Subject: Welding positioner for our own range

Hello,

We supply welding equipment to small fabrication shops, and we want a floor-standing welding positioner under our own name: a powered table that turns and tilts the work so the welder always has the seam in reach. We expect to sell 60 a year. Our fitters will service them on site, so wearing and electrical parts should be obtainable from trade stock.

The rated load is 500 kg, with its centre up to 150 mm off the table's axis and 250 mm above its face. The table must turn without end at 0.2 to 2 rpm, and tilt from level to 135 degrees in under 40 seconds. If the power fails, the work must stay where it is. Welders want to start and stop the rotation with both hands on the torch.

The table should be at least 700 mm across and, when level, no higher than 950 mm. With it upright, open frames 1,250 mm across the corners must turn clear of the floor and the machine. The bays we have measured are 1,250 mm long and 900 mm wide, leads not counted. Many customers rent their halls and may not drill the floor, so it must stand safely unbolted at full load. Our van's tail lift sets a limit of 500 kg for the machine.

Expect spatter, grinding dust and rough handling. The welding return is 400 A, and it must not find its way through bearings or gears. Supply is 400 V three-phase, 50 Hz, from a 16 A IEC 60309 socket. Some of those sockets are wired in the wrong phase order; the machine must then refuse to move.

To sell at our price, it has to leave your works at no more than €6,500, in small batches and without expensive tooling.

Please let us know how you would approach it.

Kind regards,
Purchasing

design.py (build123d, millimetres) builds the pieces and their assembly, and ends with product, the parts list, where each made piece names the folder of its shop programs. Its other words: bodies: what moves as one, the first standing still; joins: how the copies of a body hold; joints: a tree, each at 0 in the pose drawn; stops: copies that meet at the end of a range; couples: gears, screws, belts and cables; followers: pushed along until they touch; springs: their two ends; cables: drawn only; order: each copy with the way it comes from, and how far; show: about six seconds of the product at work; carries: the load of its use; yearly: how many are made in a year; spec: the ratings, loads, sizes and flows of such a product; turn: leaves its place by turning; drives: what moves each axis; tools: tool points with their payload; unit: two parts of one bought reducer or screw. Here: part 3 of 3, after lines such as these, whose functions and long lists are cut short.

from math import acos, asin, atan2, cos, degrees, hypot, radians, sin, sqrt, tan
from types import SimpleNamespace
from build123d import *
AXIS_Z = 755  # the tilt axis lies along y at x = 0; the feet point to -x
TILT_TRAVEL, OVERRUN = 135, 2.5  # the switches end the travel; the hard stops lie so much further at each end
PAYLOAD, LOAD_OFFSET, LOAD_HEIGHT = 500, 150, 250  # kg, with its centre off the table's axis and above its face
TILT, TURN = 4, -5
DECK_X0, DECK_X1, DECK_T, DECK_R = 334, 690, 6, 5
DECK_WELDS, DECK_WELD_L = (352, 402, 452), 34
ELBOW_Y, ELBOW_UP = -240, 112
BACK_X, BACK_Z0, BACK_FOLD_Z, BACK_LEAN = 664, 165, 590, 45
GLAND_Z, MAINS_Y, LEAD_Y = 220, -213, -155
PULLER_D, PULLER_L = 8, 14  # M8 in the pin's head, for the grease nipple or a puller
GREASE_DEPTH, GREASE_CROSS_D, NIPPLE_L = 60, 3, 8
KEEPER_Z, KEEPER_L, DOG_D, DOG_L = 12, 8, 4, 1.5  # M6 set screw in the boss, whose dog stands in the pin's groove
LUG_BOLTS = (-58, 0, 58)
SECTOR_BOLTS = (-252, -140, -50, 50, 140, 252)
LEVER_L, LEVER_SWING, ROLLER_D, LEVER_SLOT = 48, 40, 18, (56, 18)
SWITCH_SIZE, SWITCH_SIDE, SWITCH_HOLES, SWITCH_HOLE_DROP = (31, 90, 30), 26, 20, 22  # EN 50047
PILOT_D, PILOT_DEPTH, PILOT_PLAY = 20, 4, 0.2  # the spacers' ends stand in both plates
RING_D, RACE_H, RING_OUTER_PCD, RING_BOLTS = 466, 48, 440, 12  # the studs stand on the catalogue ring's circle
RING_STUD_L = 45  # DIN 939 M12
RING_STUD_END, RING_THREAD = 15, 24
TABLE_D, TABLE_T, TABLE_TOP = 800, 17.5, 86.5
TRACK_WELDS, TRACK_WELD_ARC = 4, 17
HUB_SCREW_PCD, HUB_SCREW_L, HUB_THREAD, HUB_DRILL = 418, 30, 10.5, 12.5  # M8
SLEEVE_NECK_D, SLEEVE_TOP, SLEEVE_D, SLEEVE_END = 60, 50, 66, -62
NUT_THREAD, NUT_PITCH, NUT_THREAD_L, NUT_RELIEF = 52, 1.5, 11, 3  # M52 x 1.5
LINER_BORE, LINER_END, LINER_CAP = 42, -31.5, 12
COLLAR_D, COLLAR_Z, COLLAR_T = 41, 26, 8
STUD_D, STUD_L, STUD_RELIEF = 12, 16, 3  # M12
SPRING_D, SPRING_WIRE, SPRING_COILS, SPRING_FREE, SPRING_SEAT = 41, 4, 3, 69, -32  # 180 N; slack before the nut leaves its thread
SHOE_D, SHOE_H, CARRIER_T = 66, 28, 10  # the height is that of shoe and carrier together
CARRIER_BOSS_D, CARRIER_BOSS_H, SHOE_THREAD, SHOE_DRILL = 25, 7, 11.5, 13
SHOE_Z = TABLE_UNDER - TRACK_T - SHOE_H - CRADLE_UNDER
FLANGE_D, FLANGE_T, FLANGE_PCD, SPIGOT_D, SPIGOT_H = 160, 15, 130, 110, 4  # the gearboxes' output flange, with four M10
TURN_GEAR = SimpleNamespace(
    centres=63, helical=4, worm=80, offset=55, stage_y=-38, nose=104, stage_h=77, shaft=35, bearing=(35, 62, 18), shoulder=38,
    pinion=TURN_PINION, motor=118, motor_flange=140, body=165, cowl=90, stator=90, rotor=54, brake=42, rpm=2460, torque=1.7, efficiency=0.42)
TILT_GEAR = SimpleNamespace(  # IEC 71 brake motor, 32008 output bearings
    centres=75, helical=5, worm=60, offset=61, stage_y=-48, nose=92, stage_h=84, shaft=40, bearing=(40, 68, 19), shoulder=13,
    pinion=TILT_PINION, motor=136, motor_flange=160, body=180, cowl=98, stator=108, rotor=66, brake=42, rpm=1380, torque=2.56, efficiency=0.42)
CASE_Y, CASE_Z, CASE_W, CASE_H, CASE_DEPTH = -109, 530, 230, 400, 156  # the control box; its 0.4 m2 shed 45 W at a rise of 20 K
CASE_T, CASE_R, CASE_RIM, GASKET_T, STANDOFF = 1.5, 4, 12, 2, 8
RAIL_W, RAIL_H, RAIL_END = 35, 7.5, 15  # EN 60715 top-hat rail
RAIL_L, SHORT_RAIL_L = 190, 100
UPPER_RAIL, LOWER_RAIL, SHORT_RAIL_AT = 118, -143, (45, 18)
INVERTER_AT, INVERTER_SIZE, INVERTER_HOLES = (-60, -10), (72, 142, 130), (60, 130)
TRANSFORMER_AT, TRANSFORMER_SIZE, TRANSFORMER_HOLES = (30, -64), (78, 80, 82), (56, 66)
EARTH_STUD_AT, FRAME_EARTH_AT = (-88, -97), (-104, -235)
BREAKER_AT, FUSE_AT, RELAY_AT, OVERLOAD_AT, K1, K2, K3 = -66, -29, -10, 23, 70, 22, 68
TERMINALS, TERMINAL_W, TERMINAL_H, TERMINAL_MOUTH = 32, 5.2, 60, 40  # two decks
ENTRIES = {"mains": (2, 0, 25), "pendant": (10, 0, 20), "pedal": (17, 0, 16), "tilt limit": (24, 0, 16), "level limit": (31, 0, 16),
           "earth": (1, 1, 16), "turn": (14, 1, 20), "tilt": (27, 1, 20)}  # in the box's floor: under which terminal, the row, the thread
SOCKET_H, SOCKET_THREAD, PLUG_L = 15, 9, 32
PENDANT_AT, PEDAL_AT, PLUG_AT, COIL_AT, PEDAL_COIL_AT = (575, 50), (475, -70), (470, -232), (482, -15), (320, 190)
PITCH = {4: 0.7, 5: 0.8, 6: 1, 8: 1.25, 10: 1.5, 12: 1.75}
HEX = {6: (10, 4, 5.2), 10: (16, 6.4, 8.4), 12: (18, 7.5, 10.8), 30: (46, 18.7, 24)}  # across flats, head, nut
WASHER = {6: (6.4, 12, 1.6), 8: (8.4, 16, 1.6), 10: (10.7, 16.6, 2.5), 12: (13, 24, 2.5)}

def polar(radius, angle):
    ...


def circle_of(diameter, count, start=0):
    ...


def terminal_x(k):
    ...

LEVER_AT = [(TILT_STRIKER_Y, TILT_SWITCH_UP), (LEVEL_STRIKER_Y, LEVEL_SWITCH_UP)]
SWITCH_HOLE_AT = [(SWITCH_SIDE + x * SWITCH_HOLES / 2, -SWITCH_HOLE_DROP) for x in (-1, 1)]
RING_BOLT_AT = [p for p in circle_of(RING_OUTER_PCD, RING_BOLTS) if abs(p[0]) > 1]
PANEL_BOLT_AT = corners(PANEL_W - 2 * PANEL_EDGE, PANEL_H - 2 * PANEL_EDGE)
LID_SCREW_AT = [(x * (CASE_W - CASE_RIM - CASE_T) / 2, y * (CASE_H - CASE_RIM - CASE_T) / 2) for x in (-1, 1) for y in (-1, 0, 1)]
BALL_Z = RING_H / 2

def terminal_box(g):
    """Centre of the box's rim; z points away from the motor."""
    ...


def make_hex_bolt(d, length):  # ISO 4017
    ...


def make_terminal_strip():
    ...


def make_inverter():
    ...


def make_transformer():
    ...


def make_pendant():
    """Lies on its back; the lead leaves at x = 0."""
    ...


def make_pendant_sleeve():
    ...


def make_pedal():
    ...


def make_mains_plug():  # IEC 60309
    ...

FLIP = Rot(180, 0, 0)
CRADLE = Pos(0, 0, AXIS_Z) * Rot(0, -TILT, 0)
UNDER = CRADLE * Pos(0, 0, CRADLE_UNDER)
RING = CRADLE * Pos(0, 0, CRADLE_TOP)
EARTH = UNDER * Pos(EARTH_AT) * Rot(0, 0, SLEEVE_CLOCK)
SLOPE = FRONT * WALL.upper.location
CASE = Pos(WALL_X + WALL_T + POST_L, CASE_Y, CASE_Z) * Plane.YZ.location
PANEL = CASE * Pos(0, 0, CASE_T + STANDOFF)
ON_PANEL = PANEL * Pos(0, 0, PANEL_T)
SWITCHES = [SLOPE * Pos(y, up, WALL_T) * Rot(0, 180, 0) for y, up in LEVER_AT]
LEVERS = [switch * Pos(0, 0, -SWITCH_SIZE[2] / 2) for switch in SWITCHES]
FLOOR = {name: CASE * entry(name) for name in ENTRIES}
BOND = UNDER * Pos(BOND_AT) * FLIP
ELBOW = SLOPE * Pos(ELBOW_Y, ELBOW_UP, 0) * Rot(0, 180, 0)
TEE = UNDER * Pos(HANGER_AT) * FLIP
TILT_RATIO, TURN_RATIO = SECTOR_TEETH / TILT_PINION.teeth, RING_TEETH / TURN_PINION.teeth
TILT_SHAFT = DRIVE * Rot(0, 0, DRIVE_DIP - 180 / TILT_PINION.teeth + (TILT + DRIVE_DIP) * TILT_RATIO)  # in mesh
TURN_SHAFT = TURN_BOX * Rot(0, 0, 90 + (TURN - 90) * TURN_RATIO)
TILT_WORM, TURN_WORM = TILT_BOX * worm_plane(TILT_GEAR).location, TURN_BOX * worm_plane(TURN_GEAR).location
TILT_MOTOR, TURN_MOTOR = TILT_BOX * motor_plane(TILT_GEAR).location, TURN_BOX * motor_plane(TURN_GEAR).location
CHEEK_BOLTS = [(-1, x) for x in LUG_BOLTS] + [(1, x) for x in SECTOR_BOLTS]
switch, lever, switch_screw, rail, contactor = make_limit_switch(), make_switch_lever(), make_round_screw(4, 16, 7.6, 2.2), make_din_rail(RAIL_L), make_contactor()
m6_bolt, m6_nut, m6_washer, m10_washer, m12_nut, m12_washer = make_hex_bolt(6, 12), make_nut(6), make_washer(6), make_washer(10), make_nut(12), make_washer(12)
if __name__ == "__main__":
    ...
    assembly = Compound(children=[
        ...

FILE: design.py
        *[ON_PANEL * Pos(x, y) * contactor for x, y in ((K1, UPPER_RAIL), (K2, SHORT_RAIL_AT[1]), (K3, SHORT_RAIL_AT[1]))],  # Contactor
        ON_PANEL * Pos(0, LOWER_RAIL) * make_terminal_strip(),  # Terminal strip-1
        ON_PANEL * Pos(INVERTER_AT) * make_inverter(),  # Inverter-1
        ON_PANEL * Pos(TRANSFORMER_AT) * make_transformer(),  # Transformer-1
        PANEL * Pos(EARTH_STUD_AT) * FLIP * make_hex_bolt(6, 16),  # Earth stud-1
        *[place * m6_washer for place in (ON_PANEL * Pos(EARTH_STUD_AT), CASE * Pos(FRAME_EARTH_AT))],  # Earth washer
        CASE * Pos(*FRAME_EARTH_AT, WASHER[6][2]) * m6_bolt,  # Frame earth bolt-1
        ON_PANEL * Pos(*EARTH_STUD_AT, WASHER[6][2]) * m6_nut,  # Earth nut-1
        Pos(PENDANT_AT) * make_pendant(),  # Pendant-1
        Pos(*PENDANT_AT, 31) * Rot(0, 90, 0) * make_pendant_sleeve(),  # Pendant sleeve-1
        Pos(PEDAL_AT) * make_pedal(),  # Pedal-1
        Pos(*PLUG_AT, 30) * Rot(0, -90, 0) * make_mains_plug(),  # Mains plug-1
    ])


# ================================================================ product
def at(place, *point):
    return [round(v, 3) for v in (place * Pos(*point)).position] if point else [round(v, 3) for v in place.position]


def way(place, *direction):
    return [round(v, 6) for v in (place * Pos(*direction)).position - place.position]


def copies(name, count, first=1):
    return [f"{name}-{k}" for k in range(first, first + count)]


def made(name, material, finish, **more):
    return {name: {"folder": name.lower().replace(" ", "_"), "material": material, "finish": finish, **more}}


def thread(male, d, pitch, start, end):
    return {"male": male, "d": d, "pitch": pitch, "from": list(start), "to": list(end)}


def lock_nut_of(d, pitch, height, material, finish):
    return {"bought": f"lock nut M{d} x {pitch}", "material": material, "finish": finish, "threads": [thread(False, d, pitch, (0, 0, 0), (0, 0, height))]}


def connector(kind, d, name, grams):
    """A socket for the box's floor, and the plug that screws on to it."""
    common = {"material": "zinc", "finish": "nickel", "grams": grams}
    return {f"{kind} socket": {"bought": f"panel socket {name}", **common, "threads": [thread(True, d, 1.5, (0, 0, 0), (0, 0, -10)),
                                                                                      thread(True, d - 4, 1, (0, 0, SOCKET_H), (0, 0, SOCKET_H - SOCKET_THREAD))]},
            f"{kind} plug": {"bought": f"cable plug {name}", **common, "threads": [thread(False, d - 4, 1, (0, 0, 0), (0, 0, 1 - SOCKET_THREAD))]}}


def weld_metal(name, finish):
    return {name: {"bought": "MAG welding wire ISO 14341-A G3Si1, laid as a fillet", "material": STEEL, "finish": finish}}


def gearmotor(side, g, name, grams):
    end = g.shoulder + g.pinion.width - 1
    parts = {"gear case": ("cast iron", BLUE), "stage cover": ("cast iron", BLUE), "output shaft": ("steel", "steel"), "worm wheel": ("bronze", "bronze"),
             "worm shaft": ("steel", "steel"), "output bearing": ("steel", "steel"), "input bearing": ("steel", "steel"), "oil seal": ("rubber NBR", "black rubber"),
             "motor frame": ("aluminium", BLUE), "stator": ("copper", "copper"), "rotor": ("steel", "steel"), "fan cowl": ("steel", BLUE),
             "terminal lid": ("aluminium", BLUE), "brake": ("steel", "zinc steel")}
    pieces = {f"{side} {part}": {"bought": name, "material": material, "finish": finish, "grams": mass} for (part, (material, finish)), mass in zip(parts.items(), grams)}
    pieces[f"{side} gear case"]["threads"] = [thread(False, 10, 1.5, (x, y, 0), (x, y, -FLANGE_T)) for x, y in circle_of(FLANGE_PCD, 4)]
    pieces[f"{side} output shaft"]["threads"] = [thread(False, 10, 1.5, (0, 0, end), (0, 0, end - 22))]
    return {**pieces, f"{side} key": {"bought": "parallel key DIN 6885 A {} x {} x {}".format(*g.pinion.key), "material": "steel", "finish": "steel"}}


def gearmotor_copies(side):
    """The parts that stand still, and those that turn."""
    still = [f"{side} {part}-1" for part in ("gear case", "stage cover", "oil seal", "motor frame", "stator", "fan cowl", "terminal lid")]
    still += copies(f"{side} output bearing", 2) + copies(f"{side} input bearing", 4) + [f"{side} brake-1"] + (copies("Gearbox label", 2) if side == "Turn" else [])
    return still, [f"{side} {part}-1" for part in ("output shaft", "worm wheel", "worm shaft", "rotor")]


def drive(joint, side, g, ratio, **more):
    total = g.helical * g.worm * ratio
    rated = g.torque * total * g.efficiency
    return {"joint": joint, "by": [f"{side} stator-1", f"{side} rotor-1"], "rated": round(rated, -1), "peak": round(1.5 * rated, -1), "speed": round(6 * g.rpm / total, 1), **more}


def spindle(name, on, place):
    return {"name": name, "type": "hinge", "on": on, "moves": name, "at": at(place), "axis": way(place, 0, 0, 1)}


def put(names, direction=None, travel=None, **more):
    step = {"put": [names] if isinstance(names, str) else names, **more}
    return {**step, "from": list(direction), "travel": travel} if direction else step

def stop(body, place, point, direction=None):
    """One point on a cable's way, given in the coordinates of a place."""
    return [body, at(place, *point), *([way(place, *direction)] if direction else [])]


def on_panel(point, direction=None):
    return stop("frame", ON_PANEL, point, direction)


def free(point, direction=None):
    return stop("frame", Pos(), point, direction)


def cable(d, finish, *through):
    return {"d": d, "finish": finish, "through": list(through)}


def coil(centre, r0, r1, start, end, z, rise=0):
    """Turns of spare lead on the floor."""
    steps = abs(end - start) // 45
    spots = [(r0 + (r1 - r0) * k / steps, start + (end - start) * k / steps, z + rise * k / steps) for k in range(steps + 1)]
    return [stop("frame", Pos(centre), (*polar(r, a), up), (*polar(1, a + (90 if end > start else -90)), 0)) for r, a, up in spots]


def terminal(k, side):
    """The mouth of the k-th terminal: on the upper (1) or lower (-1) side of the strip."""
    return on_panel((terminal_x(k), LOWER_RAIL + side * TERMINAL_H / 2, TERMINAL_MOUTH), (0, -side, 0))


def upper_deck(k, side):
    return on_panel((terminal_x(k), LOWER_RAIL + side * 22, RAIL_H + 40), MINUS_Z)


def through_gland(name):
    return [stop("frame", FLOOR[name], (0, 0, z), MINUS_Z) for z in (40, -13)]


def into_plug(name):
    return stop("frame", FLOOR[name], (0, 0, SOCKET_H + PLUG_L), MINUS_Z)


def from_socket(name):
    return stop("frame", FLOOR[name], (0, 0, -10), MINUS_Z)


def conduit(side=0):
    """The conduit's middle line, or that of a lead beside it."""
    loop = [(-142, -104, 480), (-95, -140, 408), (-25, -180, 372), (70, -215, 376), (160, -234, 440), (225, -240, 530)]
    return [stop("cradle", TEE, (0, -side, 46), Z), stop("cradle", TEE, (-10, -8 - side, 115)), *[free((x, y + side, z)) for x, y, z in loop],
            stop("frame", ELBOW, (-side, -60, 19), Y)]


def through_conduit(side):
    """From the tee's side port to the inside of the frame, and down beside the control box."""
    return [stop("cradle", TEE, (15, -side, 25), MINUS_X), *conduit(side), stop("frame", ELBOW, (-side, -18, 19), Y), stop("frame", ELBOW, (-side, 0, 1), MINUS_Z),
            stop("frame", ELBOW, (-side, 0, -18), MINUS_Z), *[free((338, ELBOW_Y + side, z), MINUS_Z) for z in (590, 350)]]


BLUE, STEEL = "#0f6fc0 paint", "mild steel S235"
TILT_UNIT = "helical-worm gearbox 75, 300:1, 350 N m, taper roller output bearings, with IEC 71 brake motor 400 V 0.37 kW"
TURN_UNIT = "helical-worm gearbox 63, 320:1, 230 N m, taper roller output bearings, with IEC 63 brake motor 230/400 V 0.25 kW (0.43 kW at 87 Hz), 4 N m brake 230 V AC and thermistor"
RING_UNIT = "four-point ball slewing ring bearing 466 x 62, internal gear module 4, 79 teeth"
SWITCH_UNIT = "limit switch EN 50047 with roller lever, two staggered NC contacts, IP66, 24 V 3 A"
PENDANT_UNIT = "pendant control 24 V with emergency stop, reset, 10k speed potentiometer, display and two selector switches"
TILT_STILL, TILT_TURNING = gearmotor_copies("Tilt")
TURN_STILL, TURN_TURNING = gearmotor_copies("Turn")
N_RING, WEIGHT = len(RING_BOLT_AT), round(9.81 * PAYLOAD)
NORMAL, BELOW = way(CRADLE, 0, 0, 1), way(CRADLE, 0, 0, -1)
WALL_OUT = way(SLOPE, 0, 0, -1)
X, Y, Z, MINUS_X, MINUS_Y, MINUS_Z = [1, 0, 0], [0, 1, 0], [0, 0, 1], [-1, 0, 0], [0, -1, 0], [0, 0, -1]
RAIL_UNITS = {"DIN rail-1": ["Main breaker-1", "Control breaker-1", "Phase relay-1", "Motor breaker-1", "Contactor-1"], "DIN rail-2": ["Terminal strip-1"],
              "Short rail-1": copies("Contactor", 2, 2)}
TILT_RANGE = [-OVERRUN - TILT, TILT_TRAVEL + OVERRUN - TILT]
ON_SLOPE = [way(SLOPE, 0, 0, 70), [400, 0, 0]]

UPPER_TOP, UPPER_FOOT = UPPER_RAIL + 38, UPPER_RAIL - 38
BREAKER_TOP, BREAKER_FOOT = UPPER_RAIL + 42, UPPER_RAIL - 42
OVERLOAD_TOP, OVERLOAD_FOOT = UPPER_RAIL + 44.5, UPPER_RAIL - 44.5
SHORT_TOP, SHORT_FOOT = SHORT_RAIL_AT[1] + 38, SHORT_RAIL_AT[1] - 38
INVERTER_TOP, INVERTER_FOOT = (INVERTER_AT[1] + side * (INVERTER_SIZE[1] / 2 - 12) for side in (1, -1))
TRANSFORMER_TOP, TRANSFORMER_FOOT = TRANSFORMER_AT[1] + 11, TRANSFORMER_AT[1] - 11
TURN_GLAND, TILT_GLAND = (motor * terminal_box(g) * Pos(0, 38, -15) for motor, g in ((TURN_MOTOR, TURN_GEAR), (TILT_MOTOR, TILT_GEAR)))
BLACK, GREY, RED, EARTH_WIRE = "black rubber", "grey plastic", "red plastic", "green plastic"

# Supply rails, all in the closed control box
#   400 V 3-phase 50 Hz, 3 A at most: plug (the disconnector), 5 x 1.5 lead, terminals, 6 A main breaker; from there the phase relay, the transformer
#     and the line contactor (Contactor-1)
#   24 V, 2.6 A: transformer, 2 A control breaker, terminals; it feeds the three contactor coils and the pendant's display
#   10 V, 1 mA: from the inverter to the pendant's potentiometer
# Loads and inputs
#   turn motor in delta, 1.4 A (2.1 A peak): line contactor, 2.3 A vector inverter, terminals, plug, 4 x 0.75 + 4 x 0.5 lead through the conduit.
#     10 to 104 Hz gives 0.2 to 2 rpm: 1060 N m up to 87 Hz and 880 at the top, for 736 of load and 70 of friction. The motor lifts for half of each
#     turn only, so its mean torque at 10 Hz is under half its rating; its thermistor trips the inverter
#   tilt motor, 1.1 A (4.5 A starting): line contactor, motor breaker set to 1.1 A, interlocked 9 A contactors (Contactor-2, Contactor-3), terminals, plug, 4 x 1.5 lead
#   tilt brake: rectifier in the motor's terminal box, across two phases; it closes when the contactors drop
#   turn brake, 230 V: from a phase at the inverter's input, so behind the line contactor, through the inverter's relay and two cores of the motor's lead
#     to a rectifier in the motor's terminal box, and back to neutral; it closes at every stop and when the line contactor drops
#   limit switches: 4 x 0.5 leads and plugs; the first contact opens the coil of its own direction at 15 degrees of the lever,
#     the second that of the line contactor at 25; the reset button, held down, bridges the second to back off
#   phase relay: in the line contactor's coil circuit, so nothing runs from a socket of the wrong rotation
#   emergency stop and reset: in the line contactor's latching coil circuit, so the stop cuts both drives; 14 x 0.5 pendant lead
#   pedal: the inverter's run input, on its own 2.5 m lead and plug
#   protective earth: terminals, the panel's earth stud, the frame's earth bolt; both motors through their leads;
#     the cradle through a 16 mm2 core in the conduit, which also keeps stray welding current off the motor's thin earth core
#   welding return, 400 A: table, earth ring, shoe, plunger; the plunger is insulated from the cradle, and the table from its hub
# The strip's 64 ways take 42 cores of the leads and the 24 V links.
# The ribbed conduit hangs free, 820 long between ends at most 450 apart, and swings aside as the cradle tilts;
CABLES = [
    cable(11, "#55555a rubber", free((*PLUG_AT, 30), X), free((560, -205, 12)), *coil(COIL_AT, 183, 172, -45, 315, 6), free((655, -85, 70)), free((700, -140, 150)),
          free((727, -185, 200)), free((BACK_X + 33, MAINS_Y, GLAND_Z), MINUS_X), free((BACK_X - 20, MAINS_Y, GLAND_Z), MINUS_X), free((470, -192, GLAND_Z), MINUS_X),
          *through_gland("mains"), terminal(2, -1)),
    cable(10, "#b9b4a8 rubber", free((*PENDANT_AT, 31), X), free((PENDANT_AT[0] + 172, PENDANT_AT[1], 31), X), free((785, 8, 12), MINUS_Y), free((735, -38, 6), MINUS_X),
          *coil(COIL_AT, 161, 150, -45, -495, 6), free((400, -60, 70)), free((520, -30, 110)), free((660, -60, 125)), free((712, -80, 190)), free((724, -122, 220)),
          free((BACK_X + 33, LEAD_Y, GLAND_Z), MINUS_X), free((BACK_X - 20, LEAD_Y, GLAND_Z), MINUS_X), free((470, -150, GLAND_Z), MINUS_X),
          *through_gland("pendant"), terminal(10, -1)),
    cable(6, BLACK, free((PEDAL_AT[0] - 55, PEDAL_AT[1], 16), MINUS_X), free((365, -15, 17), Y), free((368, 100, 17)), *coil(PEDAL_COIL_AT, 62, 62, 0, 1620, 4, 30),
          free((290, 90, 70)), free((365, -50, 130)), free((402, -104, 220)), into_plug("pedal")),
    cable(21, BLACK, stop("cradle", TEE, (0, 0, 30), Z), *conduit(), stop("frame", ELBOW, (0, -20, 19), Y)),
    cable(8, BLACK, stop("cradle", TURN_GLAND, (0, -27, 0), Y), stop("cradle", TURN_GLAND, (0, 14, 0), Y), stop("cradle", UNDER, (-96, -66, -11)), *through_conduit(3.8), free((345, -228, 230)),
          free((400, -175, 175)), free((452, -126, 210)), into_plug("turn")),
    cable(7, EARTH_WIRE, stop("cradle", BOND, (-4, 0, 5), MINUS_X), *through_conduit(-4), stop("frame", CASE, (FRAME_EARTH_AT[0] - 3, FRAME_EARTH_AT[1] + 4, 6), (1, -1, 0))),
    cable(8, BLACK, stop("frame", TILT_GLAND, (0, -27, 0), Y), stop("frame", TILT_GLAND, (0, 14, 0), Y), free((520, 200, 470), X), free((572, 150, 410)),
          free((578, 60, 320)), free((555, 0, 255)), free((503, -40, 222)), into_plug("tilt")),
    *[cable(5, GREY, stop("frame", switch, (SWITCH_SIDE, -85, -SWITCH_SIZE[2] / 2), MINUS_Y), *[free((286, y - SWITCH_SIDE, z), MINUS_Z) for z in (510, 290)],
            free((345, y, 222)), into_plug(name)) for switch, (y, _), name in zip(SWITCHES, LEVER_AT, ("tilt limit", "level limit"))],
    cable(5, EARTH_WIRE, stop("frame", CASE, (FRAME_EARTH_AT[0], FRAME_EARTH_AT[1] - 4, 6)), free((430, -208, 266), X), *through_gland("earth"), upper_deck(1, -1)),
    *[cable(4, BLACK, from_socket(name), upper_deck(ENTRIES[name][0], -1)) for name in ("turn", "tilt")],
    *[cable(3, GREY, from_socket(name), terminal(ENTRIES[name][0], -1)) for name in ("pedal", "tilt limit", "level limit")],
    cable(5, BLACK, on_panel((BREAKER_AT, BREAKER_TOP, 40), Y), on_panel((-86, 182, 40), MINUS_X), on_panel((-105, 160, 40), MINUS_Y), on_panel((-105, -72, 40), MINUS_Y), terminal(2, 1)),
    cable(3, BLACK, on_panel((BREAKER_AT, BREAKER_FOOT, 44), MINUS_Y), on_panel((-50, 64, 44), X), on_panel((K1 - 26, 66, 44), X), on_panel((K1 - 10, UPPER_FOOT, 44), Y)),
    cable(3, BLACK, on_panel((BREAKER_AT + 16, BREAKER_FOOT, 34), MINUS_Y), on_panel((-30, 62, 34), X), on_panel((RELAY_AT, BREAKER_FOOT, 34), Y)),
    cable(3, BLACK, on_panel((BREAKER_AT - 16, BREAKER_FOOT, 24), MINUS_Y), on_panel((-66, 60, 24), X), on_panel((-28, 58, 24), X), on_panel((-14, 40, 24), MINUS_Y),
          on_panel((-12, -14, 60)), on_panel((12, TRANSFORMER_TOP, 76), MINUS_Y)),
    cable(3, BLACK, on_panel((K1 - 10, UPPER_TOP, 40), Y), on_panel((47, 177, 40), MINUS_X), on_panel((OVERLOAD_AT + 10, OVERLOAD_TOP, 40), MINUS_Y)),
    cable(4, BLACK, on_panel((K1 + 10, UPPER_TOP, 58), Y), on_panel((K1, UPPER_TOP + 18, 84), Z), on_panel((10, 140, 110)), on_panel((-52, INVERTER_TOP, 108), MINUS_Y)),
    *[cable(3, BLACK, on_panel((OVERLOAD_AT + x, OVERLOAD_FOOT, 24), MINUS_Y), on_panel((k - 16, SHORT_TOP, 24), MINUS_Y)) for x, k in ((-15, K2), (15, K3))],
    *[cable(4, BLACK, on_panel((k + 10, SHORT_FOOT, z), MINUS_Y), on_panel((82, -56, z), MINUS_Y), on_panel((70, -102, z + 12)), upper_deck(n, 1)) for k, z, n in ((K2, 66, 27), (K3, 54, 28))],
    cable(4, BLACK, on_panel((-36, INVERTER_FOOT, 76), MINUS_Y), upper_deck(14, 1)),
    cable(4, GREY, on_panel((-60, INVERTER_FOOT, 96), MINUS_Y), upper_deck(10, 1)),
    cable(2.5, RED, on_panel((K1 + 16, UPPER_FOOT, 20), MINUS_Y), on_panel((100, 52, 20), MINUS_Y), on_panel((100, -70, 30), MINUS_Y), terminal(32, 1)),
    cable(2.5, RED, on_panel((K3 + 16, SHORT_FOOT, 24), MINUS_Y), terminal(31, 1)),
    cable(2.5, RED, on_panel((K2 - 16, SHORT_FOOT, 60), MINUS_Y), on_panel((-15, -46, 56), MINUS_Y), on_panel((-15, -84, 52), MINUS_Y), on_panel((10, -104, 64), X), upper_deck(24, 1)),
    cable(2.5, RED, on_panel((RELAY_AT, BREAKER_TOP, 24), Y), on_panel((10, 180, 24), X), on_panel((K1 - 20, 178, 24), X), on_panel((K1, UPPER_TOP, 24), MINUS_Y)),
    *[cable(2.5, RED, on_panel((x, BREAKER_TOP, z), Y), on_panel((x - 20, 172, z), MINUS_X), on_panel((-84, 170, z), MINUS_X), on_panel((-103, 148, z), MINUS_Y),
            on_panel((-103, -62, z), MINUS_Y), on_panel((-76, -84, z + 6), X), terminal(n, 1)) for x, z, n in ((FUSE_AT, 22, 6), (RELAY_AT - 5, 14, 8))],
    cable(2.5, RED, on_panel((44, TRANSFORMER_TOP, 78), Y), on_panel((30, -20, 100)), on_panel((-8, 30, 96)), on_panel((FUSE_AT, BREAKER_FOOT, 49), Y)),
    cable(2.5, RED, on_panel((24, TRANSFORMER_FOOT, 76), MINUS_Y), upper_deck(21, 1)),
    cable(3, EARTH_WIRE, on_panel((EARTH_STUD_AT[0], EARTH_STUD_AT[1] - 3, 9), Z), terminal(1, 1)),
]

product = {
    "name": "Welding positioner, 500 kg",
    "yearly": 60,
    "pieces": {
        **made("Left side plate", "structural steel S355", BLUE), **made("Right side plate", "structural steel S355", BLUE), **made("Front wall", STEEL, BLUE),
        **made("Rear wall", STEEL, BLUE), **made("Deck", STEEL, BLUE),
        **made("Anchor tab", STEEL, BLUE), **made("Cross tie", STEEL, BLUE), **made("Panel post", STEEL, BLUE),
        **made("Rear cover", "steel DC01", BLUE), **made("Panel", STEEL, "zinc steel"),
        **made("Badge", "aluminium 5052-H32", "#e08a3c paint"), **made("Load chart", "aluminium 5052-H32", "#e08a3c paint"),
        **made("Rating plate", "brass C260", "brass"),
        **made("Pivot pin", "alloy steel 42CrMo4", BLUE), **made("Pivot boss", "structural steel S355", BLUE),
        **made("Pivot bush", "phosphor bronze", "bronze"),
        **made("Cradle plate", STEEL, BLUE), **made("Pivot lug", STEEL, BLUE), **made("Sector", "steel C45", BLUE), **made("Striker", STEEL, BLUE),
        **made("Drive plate", STEEL, BLUE), **made("Drive spacer", STEEL, BLUE), **made("End washer", STEEL, "zinc steel"),
        **made("Tilt pinion", "alloy steel 42CrMo4", "blackened steel"), **made("Turn pinion", "alloy steel 42CrMo4", "blackened steel"),
        **made("Table", STEEL, "#6b5a4b steel"), **made("Earth ring", STEEL, "steel"), **made("Table hub", STEEL, BLUE),
        **made("Table insulator", "phenolic laminate", "#6a4a38 plastic"), **made("Screw bush", "phenolic laminate", "#6a4a38 plastic"), **made("Centre pad", STEEL, "#6b5a4b steel"),
        **made("Earth sleeve", "steel C45", BLUE, threads=[thread(False, NUT_THREAD, NUT_PITCH, (0, 0, SLEEVE_END), (0, 0, SLEEVE_END + NUT_THREAD_L))]),
        **made("Insulating bush", "phenolic laminate", "#6a4a38 plastic"),
        **made("Sleeve nut", "phenolic laminate", "#6a4a38 plastic", threads=[thread(True, NUT_THREAD, NUT_PITCH, (0, 0, SLEEVE_END + NUT_RELIEF), (0, 0, SLEEVE_END + NUT_THREAD_L + 2))]),
        **made("Earth plunger", "brass C360", "#7d7462 brass", threads=[thread(True, STUD_D, PITCH[STUD_D], (0, 0, SHOE_Z + STUD_RELIEF), (0, 0, SHOE_Z + STUD_L))]),
        **made("Shoe carrier", "brass C360", BLUE, threads=[thread(False, STUD_D, PITCH[STUD_D], (0, 0, 0), (0, 0, CARRIER_T + CARRIER_BOSS_H))]),
        **made("Earth shoe", "phosphor bronze", BLUE),
        **made("Earth spring", "spring steel", "steel"),
        **gearmotor("Tilt", TILT_GEAR, TILT_UNIT, (11500, 4200, 1600, 1700, 1300, 270, 45, 30, 1700, 3300, 2000, 450, 120, 1100)),
        **gearmotor("Turn", TURN_GEAR, TURN_UNIT, (8500, 3300, 1300, 1100, 1000, 220, 45, 25, 1300, 2000, 1200, 400, 120, 900)),
        "Gearbox label": {"bought": TURN_UNIT, "material": "aluminium", "finish": "aluminium", "grams": 2},
        "Outer race": {"bought": RING_UNIT, "material": "steel", "finish": BLUE, "grams": 15500,
                       "threads": [thread(False, 12, PITCH[12], (x, y, 0), (x, y, RING_THREAD)) for x, y in RING_BOLT_AT]},
        "Inner race": {"bought": RING_UNIT, "material": "steel", "finish": "steel", "grams": 14000},
        "Ball cage": {"bought": RING_UNIT, "material": "steel", "finish": "chrome", "grams": 1600},
        "Race seal": {"bought": RING_UNIT, "material": "rubber NBR", "finish": "black rubber", "grams": 12},
        "Centre nut": {"bought": "hexagon nut DIN 934 M30, plain", "material": STEEL, "finish": "#5a5048 steel", "threads": [thread(False, 30, 3.5, (0, 0, 0), (0, 0, HEX[30][2]))]},
        **weld_metal("Deck weld", BLUE), **weld_metal("Ring weld", "#6b5a4b steel"),
        **weld_metal("Pad weld", "steel"), **weld_metal("Nut weld", "steel"),
        "Keeper screw": {"bought": "set screw with dog point ISO 4028 M6 x 8", "material": "steel", "finish": BLUE, "threads": [thread(True, 6, 1, (0, 0, 0), (0, 0, DOG_L - KEEPER_L))]},
        "Grease nipple": {"bought": "flush grease nipple M8, hexagon socket", "material": "steel", "finish": "zinc steel",
                          "threads": [thread(True, PULLER_D, PITCH[PULLER_D], (0, 0, 0), (0, 0, -NIPPLE_L))]},
        "Grease plug": {"bought": "screw plug DIN 908 M20 x 1.5", "material": "steel", "finish": BLUE, "threads": [thread(True, 20, 1.5, (0, 0, 0), (0, 0, -14))]},
        "Hub screw": {"bought": f"ISO4762 M8x{HUB_SCREW_L}"}, "Hub washer": {"bought": "ISO7089 M8"}, "Shoe screw": {"bought": "ISO4762 M6x20", "finish": BLUE},
        "Drive bolt": {"bought": "ISO4017 M12x100", "finish": BLUE},
        "Ring stud": {"bought": "stud DIN 939 M12 x 45", "material": "steel", "finish": BLUE,
                      "threads": [thread(True, 12, PITCH[12], (0, 0, 0), (0, 0, RING_STUD_END)), thread(True, 12, PITCH[12], (0, 0, 30 - RING_STUD_L), (0, 0, -RING_STUD_L))]},
        "Hub bolt": {"bought": "ISO4762 M12x70"}, "Ring nut": {"bought": "ISO4032 M12", "finish": BLUE}, "Washer M12": {"bought": "ISO7089 M12", "finish": BLUE},
        "Cheek bolt": {"bought": "ISO4017 M10x40", "finish": BLUE}, "Flange bolt": {"bought": "ISO4017 M10x35"}, "End bolt": {"bought": "ISO4017 M10x25"},
        "Lock washer": {"bought": "wedge-lock washer pair DIN 25201 M10", "material": "steel", "finish": "zinc steel"},
        "Gearbox screw": {"bought": "ISO10642 M10x35"}, "Sleeve screw": {"bought": "ISO10642 M6x20", "finish": BLUE},
        "Striker washer": {"bought": "ISO7089 M6", "finish": BLUE}, "Striker bolt": {"bought": "ISO4017 M6x16", "finish": BLUE}, "Panel bolt": {"bought": "ISO4017 M6x10"}, "Earth stud": {"bought": "ISO4017 M6x16"},
        "Earth nut": {"bought": "ISO4032 M6"}, "Earth washer": {"bought": "ISO7089 M6"}, "Frame earth bolt": {"bought": "ISO4017 M6x12"},
        "Bond washer": {"bought": "ISO7089 M6"}, "Bond bolt": {"bought": "ISO4017 M6x12"},
        "Cover screw": {"bought": "ISO7380 M5x8", "finish": BLUE}, "Switch screw": {"bought": "ISO7380 M4x16", "finish": BLUE},
        "Box screw": {"bought": "ISO7380 M6x12"}, "Box washer": {"bought": "sealing washer M6", "material": "copper", "finish": "copper"}, "Lid screw": {"bought": "ISO7045 M4x10"},
        "Control box": {"bought": "sheet steel enclosure 400 x 230 x 160, IP65, with its holes punched", "material": "steel DC01", "finish": "light grey paint",
                        "threads": [thread(False, 6, 1, (x, y, CASE_T + STANDOFF), (x, y, CASE_T)) for x, y in PANEL_BOLT_AT]
                        + [thread(False, 4, PITCH[4], (x, y, CASE_DEPTH), (x, y, CASE_DEPTH - 10)) for x, y in LID_SCREW_AT]},
        "Box lid": {"bought": "gasketed lid for enclosure 400 x 230, IP65", "material": "steel DC01", "finish": "light grey paint", "grams": 1300},
        **connector("Motor", 20, "7 poles and earth, 400 V 10 A, keyed, IP67", 35), **connector("Signal", 16, "M12, 4 poles, 24 V 4 A, keyed, IP67", 20),
        "Panel screw": {"bought": "ISO7045 M4x6"}, "Inverter screw": {"bought": "ISO7045 M4x8"},
        "Cheek dowel": {"bought": "ISO2338 8x36", "finish": BLUE}, "Ring dowel": {"bought": "ISO2338 10x20"},
        "Drive rivet": {"bought": "round-head grooved drive pin ISO 8746 3 x 6", "material": "steel", "finish": "zinc steel"},
        "Sleeve set screw": {"bought": "ISO4026 M6x30", "finish": BLUE},
        "Anti-turn screw": {"bought": "slotted pan-head screw M6 x 20, insulating nylon", "material": "PA6", "finish": BLUE, "threads": [thread(True, 6, 1, (0, 0, 0), (0, 0, -20))]},
        "Conduit tee": {"bought": "conduit tee fitting M20 for 21 mm corrugated conduit", "material": "PA6", "finish": BLUE, "threads": [thread(True, 20, 1.5, (0, 0, 0), (0, 0, -14))]},
        "Conduit elbow": {"bought": "conduit elbow fitting M20 for 21 mm corrugated conduit", "material": "PA6", "finish": "black plastic", "threads": [thread(True, 20, 1.5, (0, 0, 0), (0, 0, -16))]},
        "Mains gland": {"bought": "cable gland M25 x 1.5", "material": "PA6", "finish": "white plastic", "threads": [thread(True, 25, 1.5, (0, 0, 0), (0, 0, -13))]},
        "Pendant gland": {"bought": "cable gland M20 x 1.5", "material": "PA6", "finish": "white plastic", "threads": [thread(True, 20, 1.5, (0, 0, 0), (0, 0, -13))]},
        "Lock nut M25": lock_nut_of(25, 1.5, 6, "PA6", "white plastic"), "Lock nut M20": lock_nut_of(20, 1.5, 6, "PA6", "white plastic"),
        "Earth gland": {"bought": "cable gland M16 x 1.5", "material": "PA6", "finish": "white plastic", "threads": [thread(True, 16, 1.5, (0, 0, 0), (0, 0, -13))]},
        "Lock nut M16": lock_nut_of(16, 1.5, 5, "PA6", "white plastic"),
        "Limit switch": {"bought": SWITCH_UNIT, "material": "zinc", "finish": "dark grey paint", "grams": 180,
                         "threads": [thread(False, 4, PITCH[4], (x, y, 0), (x, y, -10)) for x, y in SWITCH_HOLE_AT]},
        "Switch lever": {"bought": SWITCH_UNIT, "material": "steel", "finish": "steel", "grams": 35},
        **{name: {"bought": f"top-hat rail EN 60715 35 x 7.5, {length} long", "material": "steel", "finish": "zinc steel"}
           for name, length in (("DIN rail", RAIL_L), ("Short rail", SHORT_RAIL_L))},
        "Phase relay": {"bought": "phase-sequence relay 400 V, DIN rail clip", "material": "PA6", "finish": "grey plastic", "grams": 80},
        "Main breaker": {"bought": "circuit breaker 3-pole 400 V 6 A, DIN rail clip", "material": "PA6", "finish": "white plastic", "grams": 360},
        "Control breaker": {"bought": "circuit breaker 1-pole 24 V 2 A, DIN rail clip", "material": "PA6", "finish": "white plastic", "grams": 120},
        "Motor breaker": {"bought": "motor protection circuit breaker 400 V 1 to 1.6 A, DIN rail clip", "material": "PA6", "finish": "grey plastic", "grams": 260},
        "Contactor": {"bought": "contactor 400 V 9 A, coil 24 V, with auxiliary contacts, DIN rail clip", "material": "PA6", "finish": "dark grey plastic", "grams": 320},
        "Terminal strip": {"bought": "double-deck terminal block strip, 64 x 2.5 mm2, DIN rail clip", "material": "PA6", "finish": "grey plastic", "grams": 450},
        "Inverter": {"bought": "sensorless vector inverter 400 V 0.75 kW 2.3 A, with thermistor input and 250 V relay for a brake", "material": "PC-ABS V0", "finish": "dark grey plastic", "grams": 1000},
        "Transformer": {"bought": "control transformer 400 / 24 V 63 VA with thermal fuse", "material": "steel", "finish": "blackened steel", "grams": 1400},
        "Pendant": {"bought": PENDANT_UNIT, "material": "ABS", "finish": "yellow plastic", "grams": 650},
        "Pendant sleeve": {"bought": PENDANT_UNIT, "material": "PVC", "finish": "#55555a plastic", "grams": 70},
        "Pedal": {"bought": "foot switch 24 V", "material": "ABS", "finish": "black plastic", "grams": 300},
        "Mains plug": {"bought": "plug IEC 60309 400 V 16 A 3P+N+E", "material": "PA6", "finish": "red plastic", "grams": 180},
    },
    "bodies": {
        "frame": ["Left side plate-1", "Right side plate-1"],
        "cradle": ["Cradle plate-1", "Pivot lug-1", "Sector-1", *copies("Cheek bolt", len(CHEEK_BOLTS)), *copies("Cheek dowel", 4), *copies("Pivot bush", 2),
                   "Grease plug-1", "Bond washer-1", "Bond bolt-1", *copies("Striker", 2), *copies("Striker washer", 4), *copies("Striker bolt", 4),
                   *copies("Gearbox screw", 4), *TURN_STILL,
                   "Outer race-1", "Ball cage-1", *copies("Race seal", 2), *copies("Ring stud", N_RING), *copies("Washer M12", N_RING), *copies("Ring nut", N_RING),
                   *copies("Ring dowel", 2), "Earth sleeve-1", "Insulating bush-1", "Sleeve nut-1", "Earth spring-1", "Anti-turn screw-1", *copies("Sleeve screw", 3),
                   "Sleeve set screw-1", "Conduit tee-1"],
        "table": ["Table-1", "Earth ring-1", "Table insulator-1", *copies("Screw bush", RING_BOLTS), *copies("Hub washer", RING_BOLTS), "Table hub-1", "Centre pad-1", "Centre nut-1", "Inner race-1", *copies("Hub bolt", RING_BOLTS), *copies("Hub screw", RING_BOLTS),
                  *copies("Ring weld", TRACK_WELDS), "Pad weld-1", "Nut weld-1"],
        "tilt pinion": ["Tilt pinion-1", "Tilt output shaft-1", "Tilt key-1", "Tilt worm wheel-1", "End washer-1", "Lock washer-5", "End bolt-1"],
        "tilt worm": ["Tilt worm shaft-1"], "tilt rotor": ["Tilt rotor-1"],
        "turn pinion": ["Turn pinion-1", "Turn output shaft-1", "Turn key-1", "Turn worm wheel-1", "End washer-2", "Lock washer-6", "End bolt-2"],
        "turn worm": ["Turn worm shaft-1"], "turn rotor": ["Turn rotor-1"],
        "earth contact": ["Earth plunger-1", "Shoe carrier-1", "Earth shoe-1", *copies("Shoe screw", 3)],
        "tilt limit": ["Switch lever-1"], "level limit": ["Switch lever-2"],
    },
    "joins": [
        *[[piece, side, "weld"] for piece in ("Front wall-1", "Rear wall-1", "Deck-1", "Cross tie-1") for side in ("Left side plate-1", "Right side plate-1")],
        *[[tab, ("Left" if k < 2 else "Right") + " side plate-1", "weld"] for k, tab in enumerate(copies("Anchor tab", 4))],
        *[[post, "Front wall-1", "weld"] for post in copies("Panel post", 5)],
        *[[piece, "Deck-1", "weld"] for piece in ("Front wall-1", "Rear wall-1")],
        ["Centre nut-1", "Centre pad-1", "weld"],
        *[[piece, "Table-1", "weld"] for piece in ("Earth ring-1", "Centre pad-1", "Pad weld-1", *copies("Ring weld", TRACK_WELDS))], ["Nut weld-1", "Centre pad-1", "weld"],
        *[[bead, "Deck-1", "weld"] for bead in copies("Deck weld", 2 * len(DECK_WELDS))],
        ["Pivot boss-1", "Left side plate-1", "weld"], ["Pivot boss-2", "Right side plate-1", "weld"],
        ["Pivot pin-1", "Left side plate-1", "press"], ["Pivot pin-2", "Right side plate-1", "press"],
        *[[f"Pivot pin-{k}", f"Pivot boss-{k}", "press"] for k in (1, 2)],
        ["Pivot bush-1", "Pivot lug-1", "press"], ["Pivot bush-2", "Sector-1", "press"],
        *[[dowel, "Cradle plate-1", "press"] for dowel in copies("Cheek dowel", 4) + copies("Ring dowel", 2)],
        *[[rivet, ("Left" if k < 4 else "Right") + " side plate-1", "press"] for k, rivet in enumerate(copies("Drive rivet", 10))],
        ["Insulating bush-1", "Earth sleeve-1", "press"],
        *[[unit, rail, "clamp"] for rail, units in RAIL_UNITS.items() for unit in units],
    ],
    "joints": [
        {"name": "tilt", "type": "hinge", "on": "frame", "moves": "cradle", "at": [0, 0, AXIS_Z], "axis": MINUS_Y, "range": TILT_RANGE},
        {"name": "turn", "type": "hinge", "on": "cradle", "moves": "table", "at": at(RING, 0, 0, BALL_Z), "axis": NORMAL},
        spindle("tilt pinion", "frame", TILT_SHAFT), spindle("tilt worm", "frame", TILT_WORM), spindle("tilt rotor", "frame", TILT_MOTOR),
        spindle("turn pinion", "cradle", TURN_SHAFT), spindle("turn worm", "cradle", TURN_WORM), spindle("turn rotor", "cradle", TURN_MOTOR),
        {"name": "earth contact", "type": "slide", "on": "cradle", "moves": "earth contact", "at": at(EARTH), "axis": NORMAL,
         "range": [SLEEVE_TOP - SHOE_Z + 6, SLEEVE_TOP - LINER_CAP - COLLAR_Z - COLLAR_T]},
        *[{"name": name, "type": "hinge", "on": "frame", "moves": name, "at": at(place), "axis": axis, "range": [0, LEVER_SWING]}
          for name, place, axis in zip(("tilt limit", "level limit"), LEVERS, (Y, MINUS_Y))],
    ],
    "stops": [{"joint": "tilt", "at": end, "between": ["Cradle plate-1", "Drive plate-1"]} for end in TILT_RANGE],
    "couples": [
        {"follows": "tilt pinion", "drive": "tilt", "ratio": TILT_RATIO, "between": ["Tilt pinion-1", "Sector-1"]},
        {"follows": "tilt worm", "drive": "tilt pinion", "ratio": TILT_GEAR.worm, "between": ["Tilt worm shaft-1", "Tilt worm wheel-1"], "unit": True},
        {"follows": "tilt rotor", "drive": "tilt worm", "ratio": -TILT_GEAR.helical, "between": ["Tilt rotor-1", "Tilt worm shaft-1"], "unit": True},
        {"follows": "turn pinion", "drive": "turn", "ratio": TURN_RATIO, "between": ["Turn pinion-1", "Inner race-1"]},
        {"follows": "turn worm", "drive": "turn pinion", "ratio": TURN_GEAR.worm, "between": ["Turn worm shaft-1", "Turn worm wheel-1"], "unit": True},
        {"follows": "turn rotor", "drive": "turn worm", "ratio": -TURN_GEAR.helical, "between": ["Turn rotor-1", "Turn worm shaft-1"], "unit": True},
    ],
    "followers": [
        {"joint": "earth contact", "between": ["Earth shoe-1", "Earth ring-1"], "toward": 1},
        {"joint": "tilt limit", "between": ["Switch lever-1", "Striker-1"], "toward": -1},
        {"joint": "level limit", "between": ["Switch lever-2", "Striker-2"], "toward": -1},
    ],
    "springs": [{"copy": "Earth spring-1", "from": ["cradle", at(EARTH, 0, 0, SPRING_SEAT)], "to": ["earth contact", at(EARTH, 0, 0, COLLAR_Z)]}],
    "drives": [drive("tilt", "Tilt", TILT_GEAR, TILT_RATIO, brake=True), drive("turn", "Turn", TURN_GEAR, TURN_RATIO, brake=True)],
    "tools": [{"on": "Table-1", "at": at(CRADLE, 0, LOAD_OFFSET, TABLE_TOP + LOAD_HEIGHT), "payload_kg": PAYLOAD}],  # the rated load's centre
    "carries": [{"on": ["Table-1"], "newtons": WEIGHT}],
    "cables": CABLES,
    # screws on the cradle and table that have no lock washer go in with thread lock, and so do the keeper screws and the drive bolts
    "order": [
        put("Front wall-1"), put(copies("Panel post", 5), X, 60), put("Left side plate-1", MINUS_Y, 60), put("Right side plate-1", Y, 60),
        put("Pivot boss-1", Z, 60), put("Pivot boss-2", Z, 60),
        put("Cross tie-1", X, 120), put("Rear wall-1", X, 260), put("Deck-1", Z, 60),
        put(copies("Deck weld", 2 * len(DECK_WELDS)), Z, 80),
        put(copies("Anchor tab", 2), MINUS_Y, 100), put(copies("Anchor tab", 2, 3), Y, 100),
        {"group": "tilt drive", "steps": [
            put(TILT_STILL + TILT_TURNING), put("Drive plate-1", Y, 100), put(copies("Lock washer", 4), Y, 80), put(copies("Flange bolt", 4), Y, 100),
            put("Tilt key-1", path=[way(TILT_SHAFT, 12, 0, 0), [0, 70, 0]]), put("Tilt pinion-1", Y, 70), put("End washer-1", Y, 30), put("Lock washer-5", Y, 30),
            put("End bolt-1", Y, 50), put(copies("Drive spacer", 3), Y, 80)]},
        put("@tilt drive", path=[[0, -PILOT_DEPTH, 0], [68, 0, 0], [0, 0, -760]]), put(copies("Drive bolt", 3), Y, 130),
        *[put([f"Limit switch-{k}", f"Switch lever-{k}"], path=ON_SLOPE) for k in (1, 2)],
        put(copies("Switch screw", 4), WALL_OUT, 400), put("Conduit elbow-1", WALL_OUT, 420), put("Lock nut M20-2", path=[way(SLOPE, 0, 0, 30), [0, 70, 0], [400, 0, 0]]),
        put(["Mains gland-1", "Pendant gland-1"], X, 60), put(["Lock nut M25-1", "Lock nut M20-1"], path=[[-20, 0, 0], [0, 40, 180], [120, 0, 0]]),
        put("Earth washer-2", X, 360), put("Frame earth bolt-1", X, 360),
        {"group": "control box", "steps": [
            put("Control box-1"), put(["Mains gland-2", "Pendant gland-2", "Earth gland-1", *copies("Motor socket", 2), *copies("Signal socket", 3)], MINUS_Z, 40),
            put(["Lock nut M25-2", *copies("Lock nut M20", 3, 3), *copies("Lock nut M16", 4)], path=[[0, 0, 30], [160, 0, 0]])]},
        put("@control box", path=[[10, 0, 0], [0, 0, 12], [360, 0, 0]]), put(copies("Box washer", 4), X, 360), put(copies("Box screw", 4), X, 360),
        {"group": "panel", "steps": [
            put("Panel-1"), put(list(RAIL_UNITS), X, 30), put(["Inverter-1", "Transformer-1"], X, 160), put(copies("Panel screw", 10) + copies("Inverter screw", 4), X, 180),
            put("Earth stud-1", MINUS_X, 40), put("Earth washer-1", X, 160), put("Earth nut-1", X, 160),
            *[put(unit, Y, 260) for units in RAIL_UNITS.values() for unit in units]]},
        put("@panel", X, 360), put(copies("Panel bolt", 4), X, 360), put("Box lid-1", X, 220), put(copies("Lid screw", len(LID_SCREW_AT)), X, 220),
        put(copies("Motor plug", 2) + copies("Signal plug", 3), path=[[0, 0, -190], [340, 0, 0]]),

        {"group": "cradle", "steps": [
            put("Cradle plate-1"), put(copies("Cheek dowel", 2), MINUS_Y, 50), put(copies("Cheek dowel", 2, 3), Y, 50), put("Pivot lug-1", MINUS_Y, 50), put("Sector-1", Y, 50),
            put(copies("Cheek bolt", len(LUG_BOLTS)), MINUS_Y, 60), put(copies("Cheek bolt", len(SECTOR_BOLTS), 1 + len(LUG_BOLTS)), Y, 60),
            put("Pivot bush-1", MINUS_Y, 70), put("Pivot bush-2", Y, 70), put(["Grease plug-1", "Bond washer-1"], BELOW, 320), put("Bond bolt-1", BELOW, 320),
            put(copies("Ring dowel", 2), NORMAL, 70), put(TURN_STILL + TURN_TURNING, BELOW, 320), put(copies("Gearbox screw", 4), NORMAL, 100),
            put("Turn key-1", path=[way(TURN_SHAFT, 12, 0, 0), way(CRADLE, 0, 0, 80)]), put("Turn pinion-1", NORMAL, 80), put("End washer-2", NORMAL, 40),
            put("Lock washer-6", NORMAL, 40), put("End bolt-2", NORMAL, 60),
            put(copies("Striker", 2), BELOW, 320), put(copies("Striker washer", 4), BELOW, 320), put(copies("Striker bolt", 4), BELOW, 320), put("Conduit tee-1", BELOW, 320),
            {"group": "earth contact", "steps": [
                put("Earth sleeve-1"), put("Insulating bush-1", BELOW, 130), put("Earth plunger-1", BELOW, 170), put("Earth spring-1", BELOW, 170),
                put("Sleeve nut-1", BELOW, 110)]},
            put("@earth contact", BELOW, 400), put(copies("Sleeve screw", 3), BELOW, 320), put("Sleeve set screw-1", way(CRADLE, -1, 0, 0), 80),
            put("Anti-turn screw-1", way(EARTH, 1, 0, 0), 80),
            {"group": "earth shoe", "steps": [put("Earth shoe-1"), put("Shoe carrier-1", BELOW, 30), put(copies("Shoe screw", 3), BELOW, 40)]}, put("@earth shoe", NORMAL, 60),
            {"group": "table", "steps": [
                put("Table-1"), put("Earth ring-1", BELOW, 50), put(copies("Ring weld", TRACK_WELDS), BELOW, 50), put("Centre pad-1", NORMAL, 30), put("Pad weld-1", NORMAL, 30),
                put("Centre nut-1", NORMAL, 40), put("Nut weld-1", NORMAL, 40), put("Table insulator-1", BELOW, 50), put("Table hub-1", BELOW, 50),
                put(copies("Screw bush", RING_BOLTS), BELOW, 60), put(copies("Hub washer", RING_BOLTS), BELOW, 60), put(copies("Hub screw", RING_BOLTS), BELOW, 60),
                {"group": "slewing ring", "steps": [put(["Outer race-1", "Inner race-1", "Ball cage-1", *copies("Race seal", 2)]), put(copies("Ring stud", N_RING), BELOW, 40)]},
                put("@slewing ring", BELOW, 80), put(copies("Hub bolt", RING_BOLTS), BELOW, 130)]},
            put("@table", NORMAL, 160), put(copies("Washer M12", N_RING), BELOW, 320), put(copies("Ring nut", N_RING), BELOW, 320)]},
        put("@cradle", path=[way(CRADLE, -12, 0, 3), way(CRADLE, -10, 0, -3), way(CRADLE, -900, 0, 0)]),  # out of mesh, and with the cheeks' bolts under the bosses
        put("Pivot pin-1", MINUS_Y, 180), put("Pivot pin-2", Y, 180), put(copies("Keeper screw", 2), path=[[30, 0, 0], [0, 0, 30]]),
        put("Grease nipple-1", MINUS_Y, 120), put("Grease nipple-2", Y, 120),
        put("Rear cover-1", X, 260), put(copies("Cover screw", 4), X, 50),
        put("Badge-1", MINUS_Y, 120), put(copies("Drive rivet", 4), MINUS_Y, 120), put(["Load chart-1", "Rating plate-1"], Y, 120), put(copies("Drive rivet", 6, 5), Y, 120),
        put("Pedal-1", X, 400), put("Mains plug-1", X, 400), put(["Pendant-1", "Pendant sleeve-1"], X, 400),
    ],
    "show": [{"move": {"tilt": 41, "turn": 90}, "seconds": 1.5}, {"move": {"tilt": 86, "turn": 180}, "seconds": 1.5},
             {"move": {"tilt": TILT_TRAVEL - TILT, "turn": 270}, "seconds": 1.5}, {"move": {"tilt": -TILT, "turn": 360}, "seconds": 2}],
    "spec": {"grams": 450000,
             "size": [DECK_X1 + TABLE_D / 2, TABLE_D, None], "volts": 400, "watts": 1200,
             "loads": [{"joint": "tilt", "newton_metres": round(WEIGHT * hypot(LOAD_OFFSET, TABLE_TOP + LOAD_HEIGHT) / 1000)},
                       {"joint": "turn", "newton_metres": round(WEIGHT * LOAD_OFFSET / 1000)}]},
}
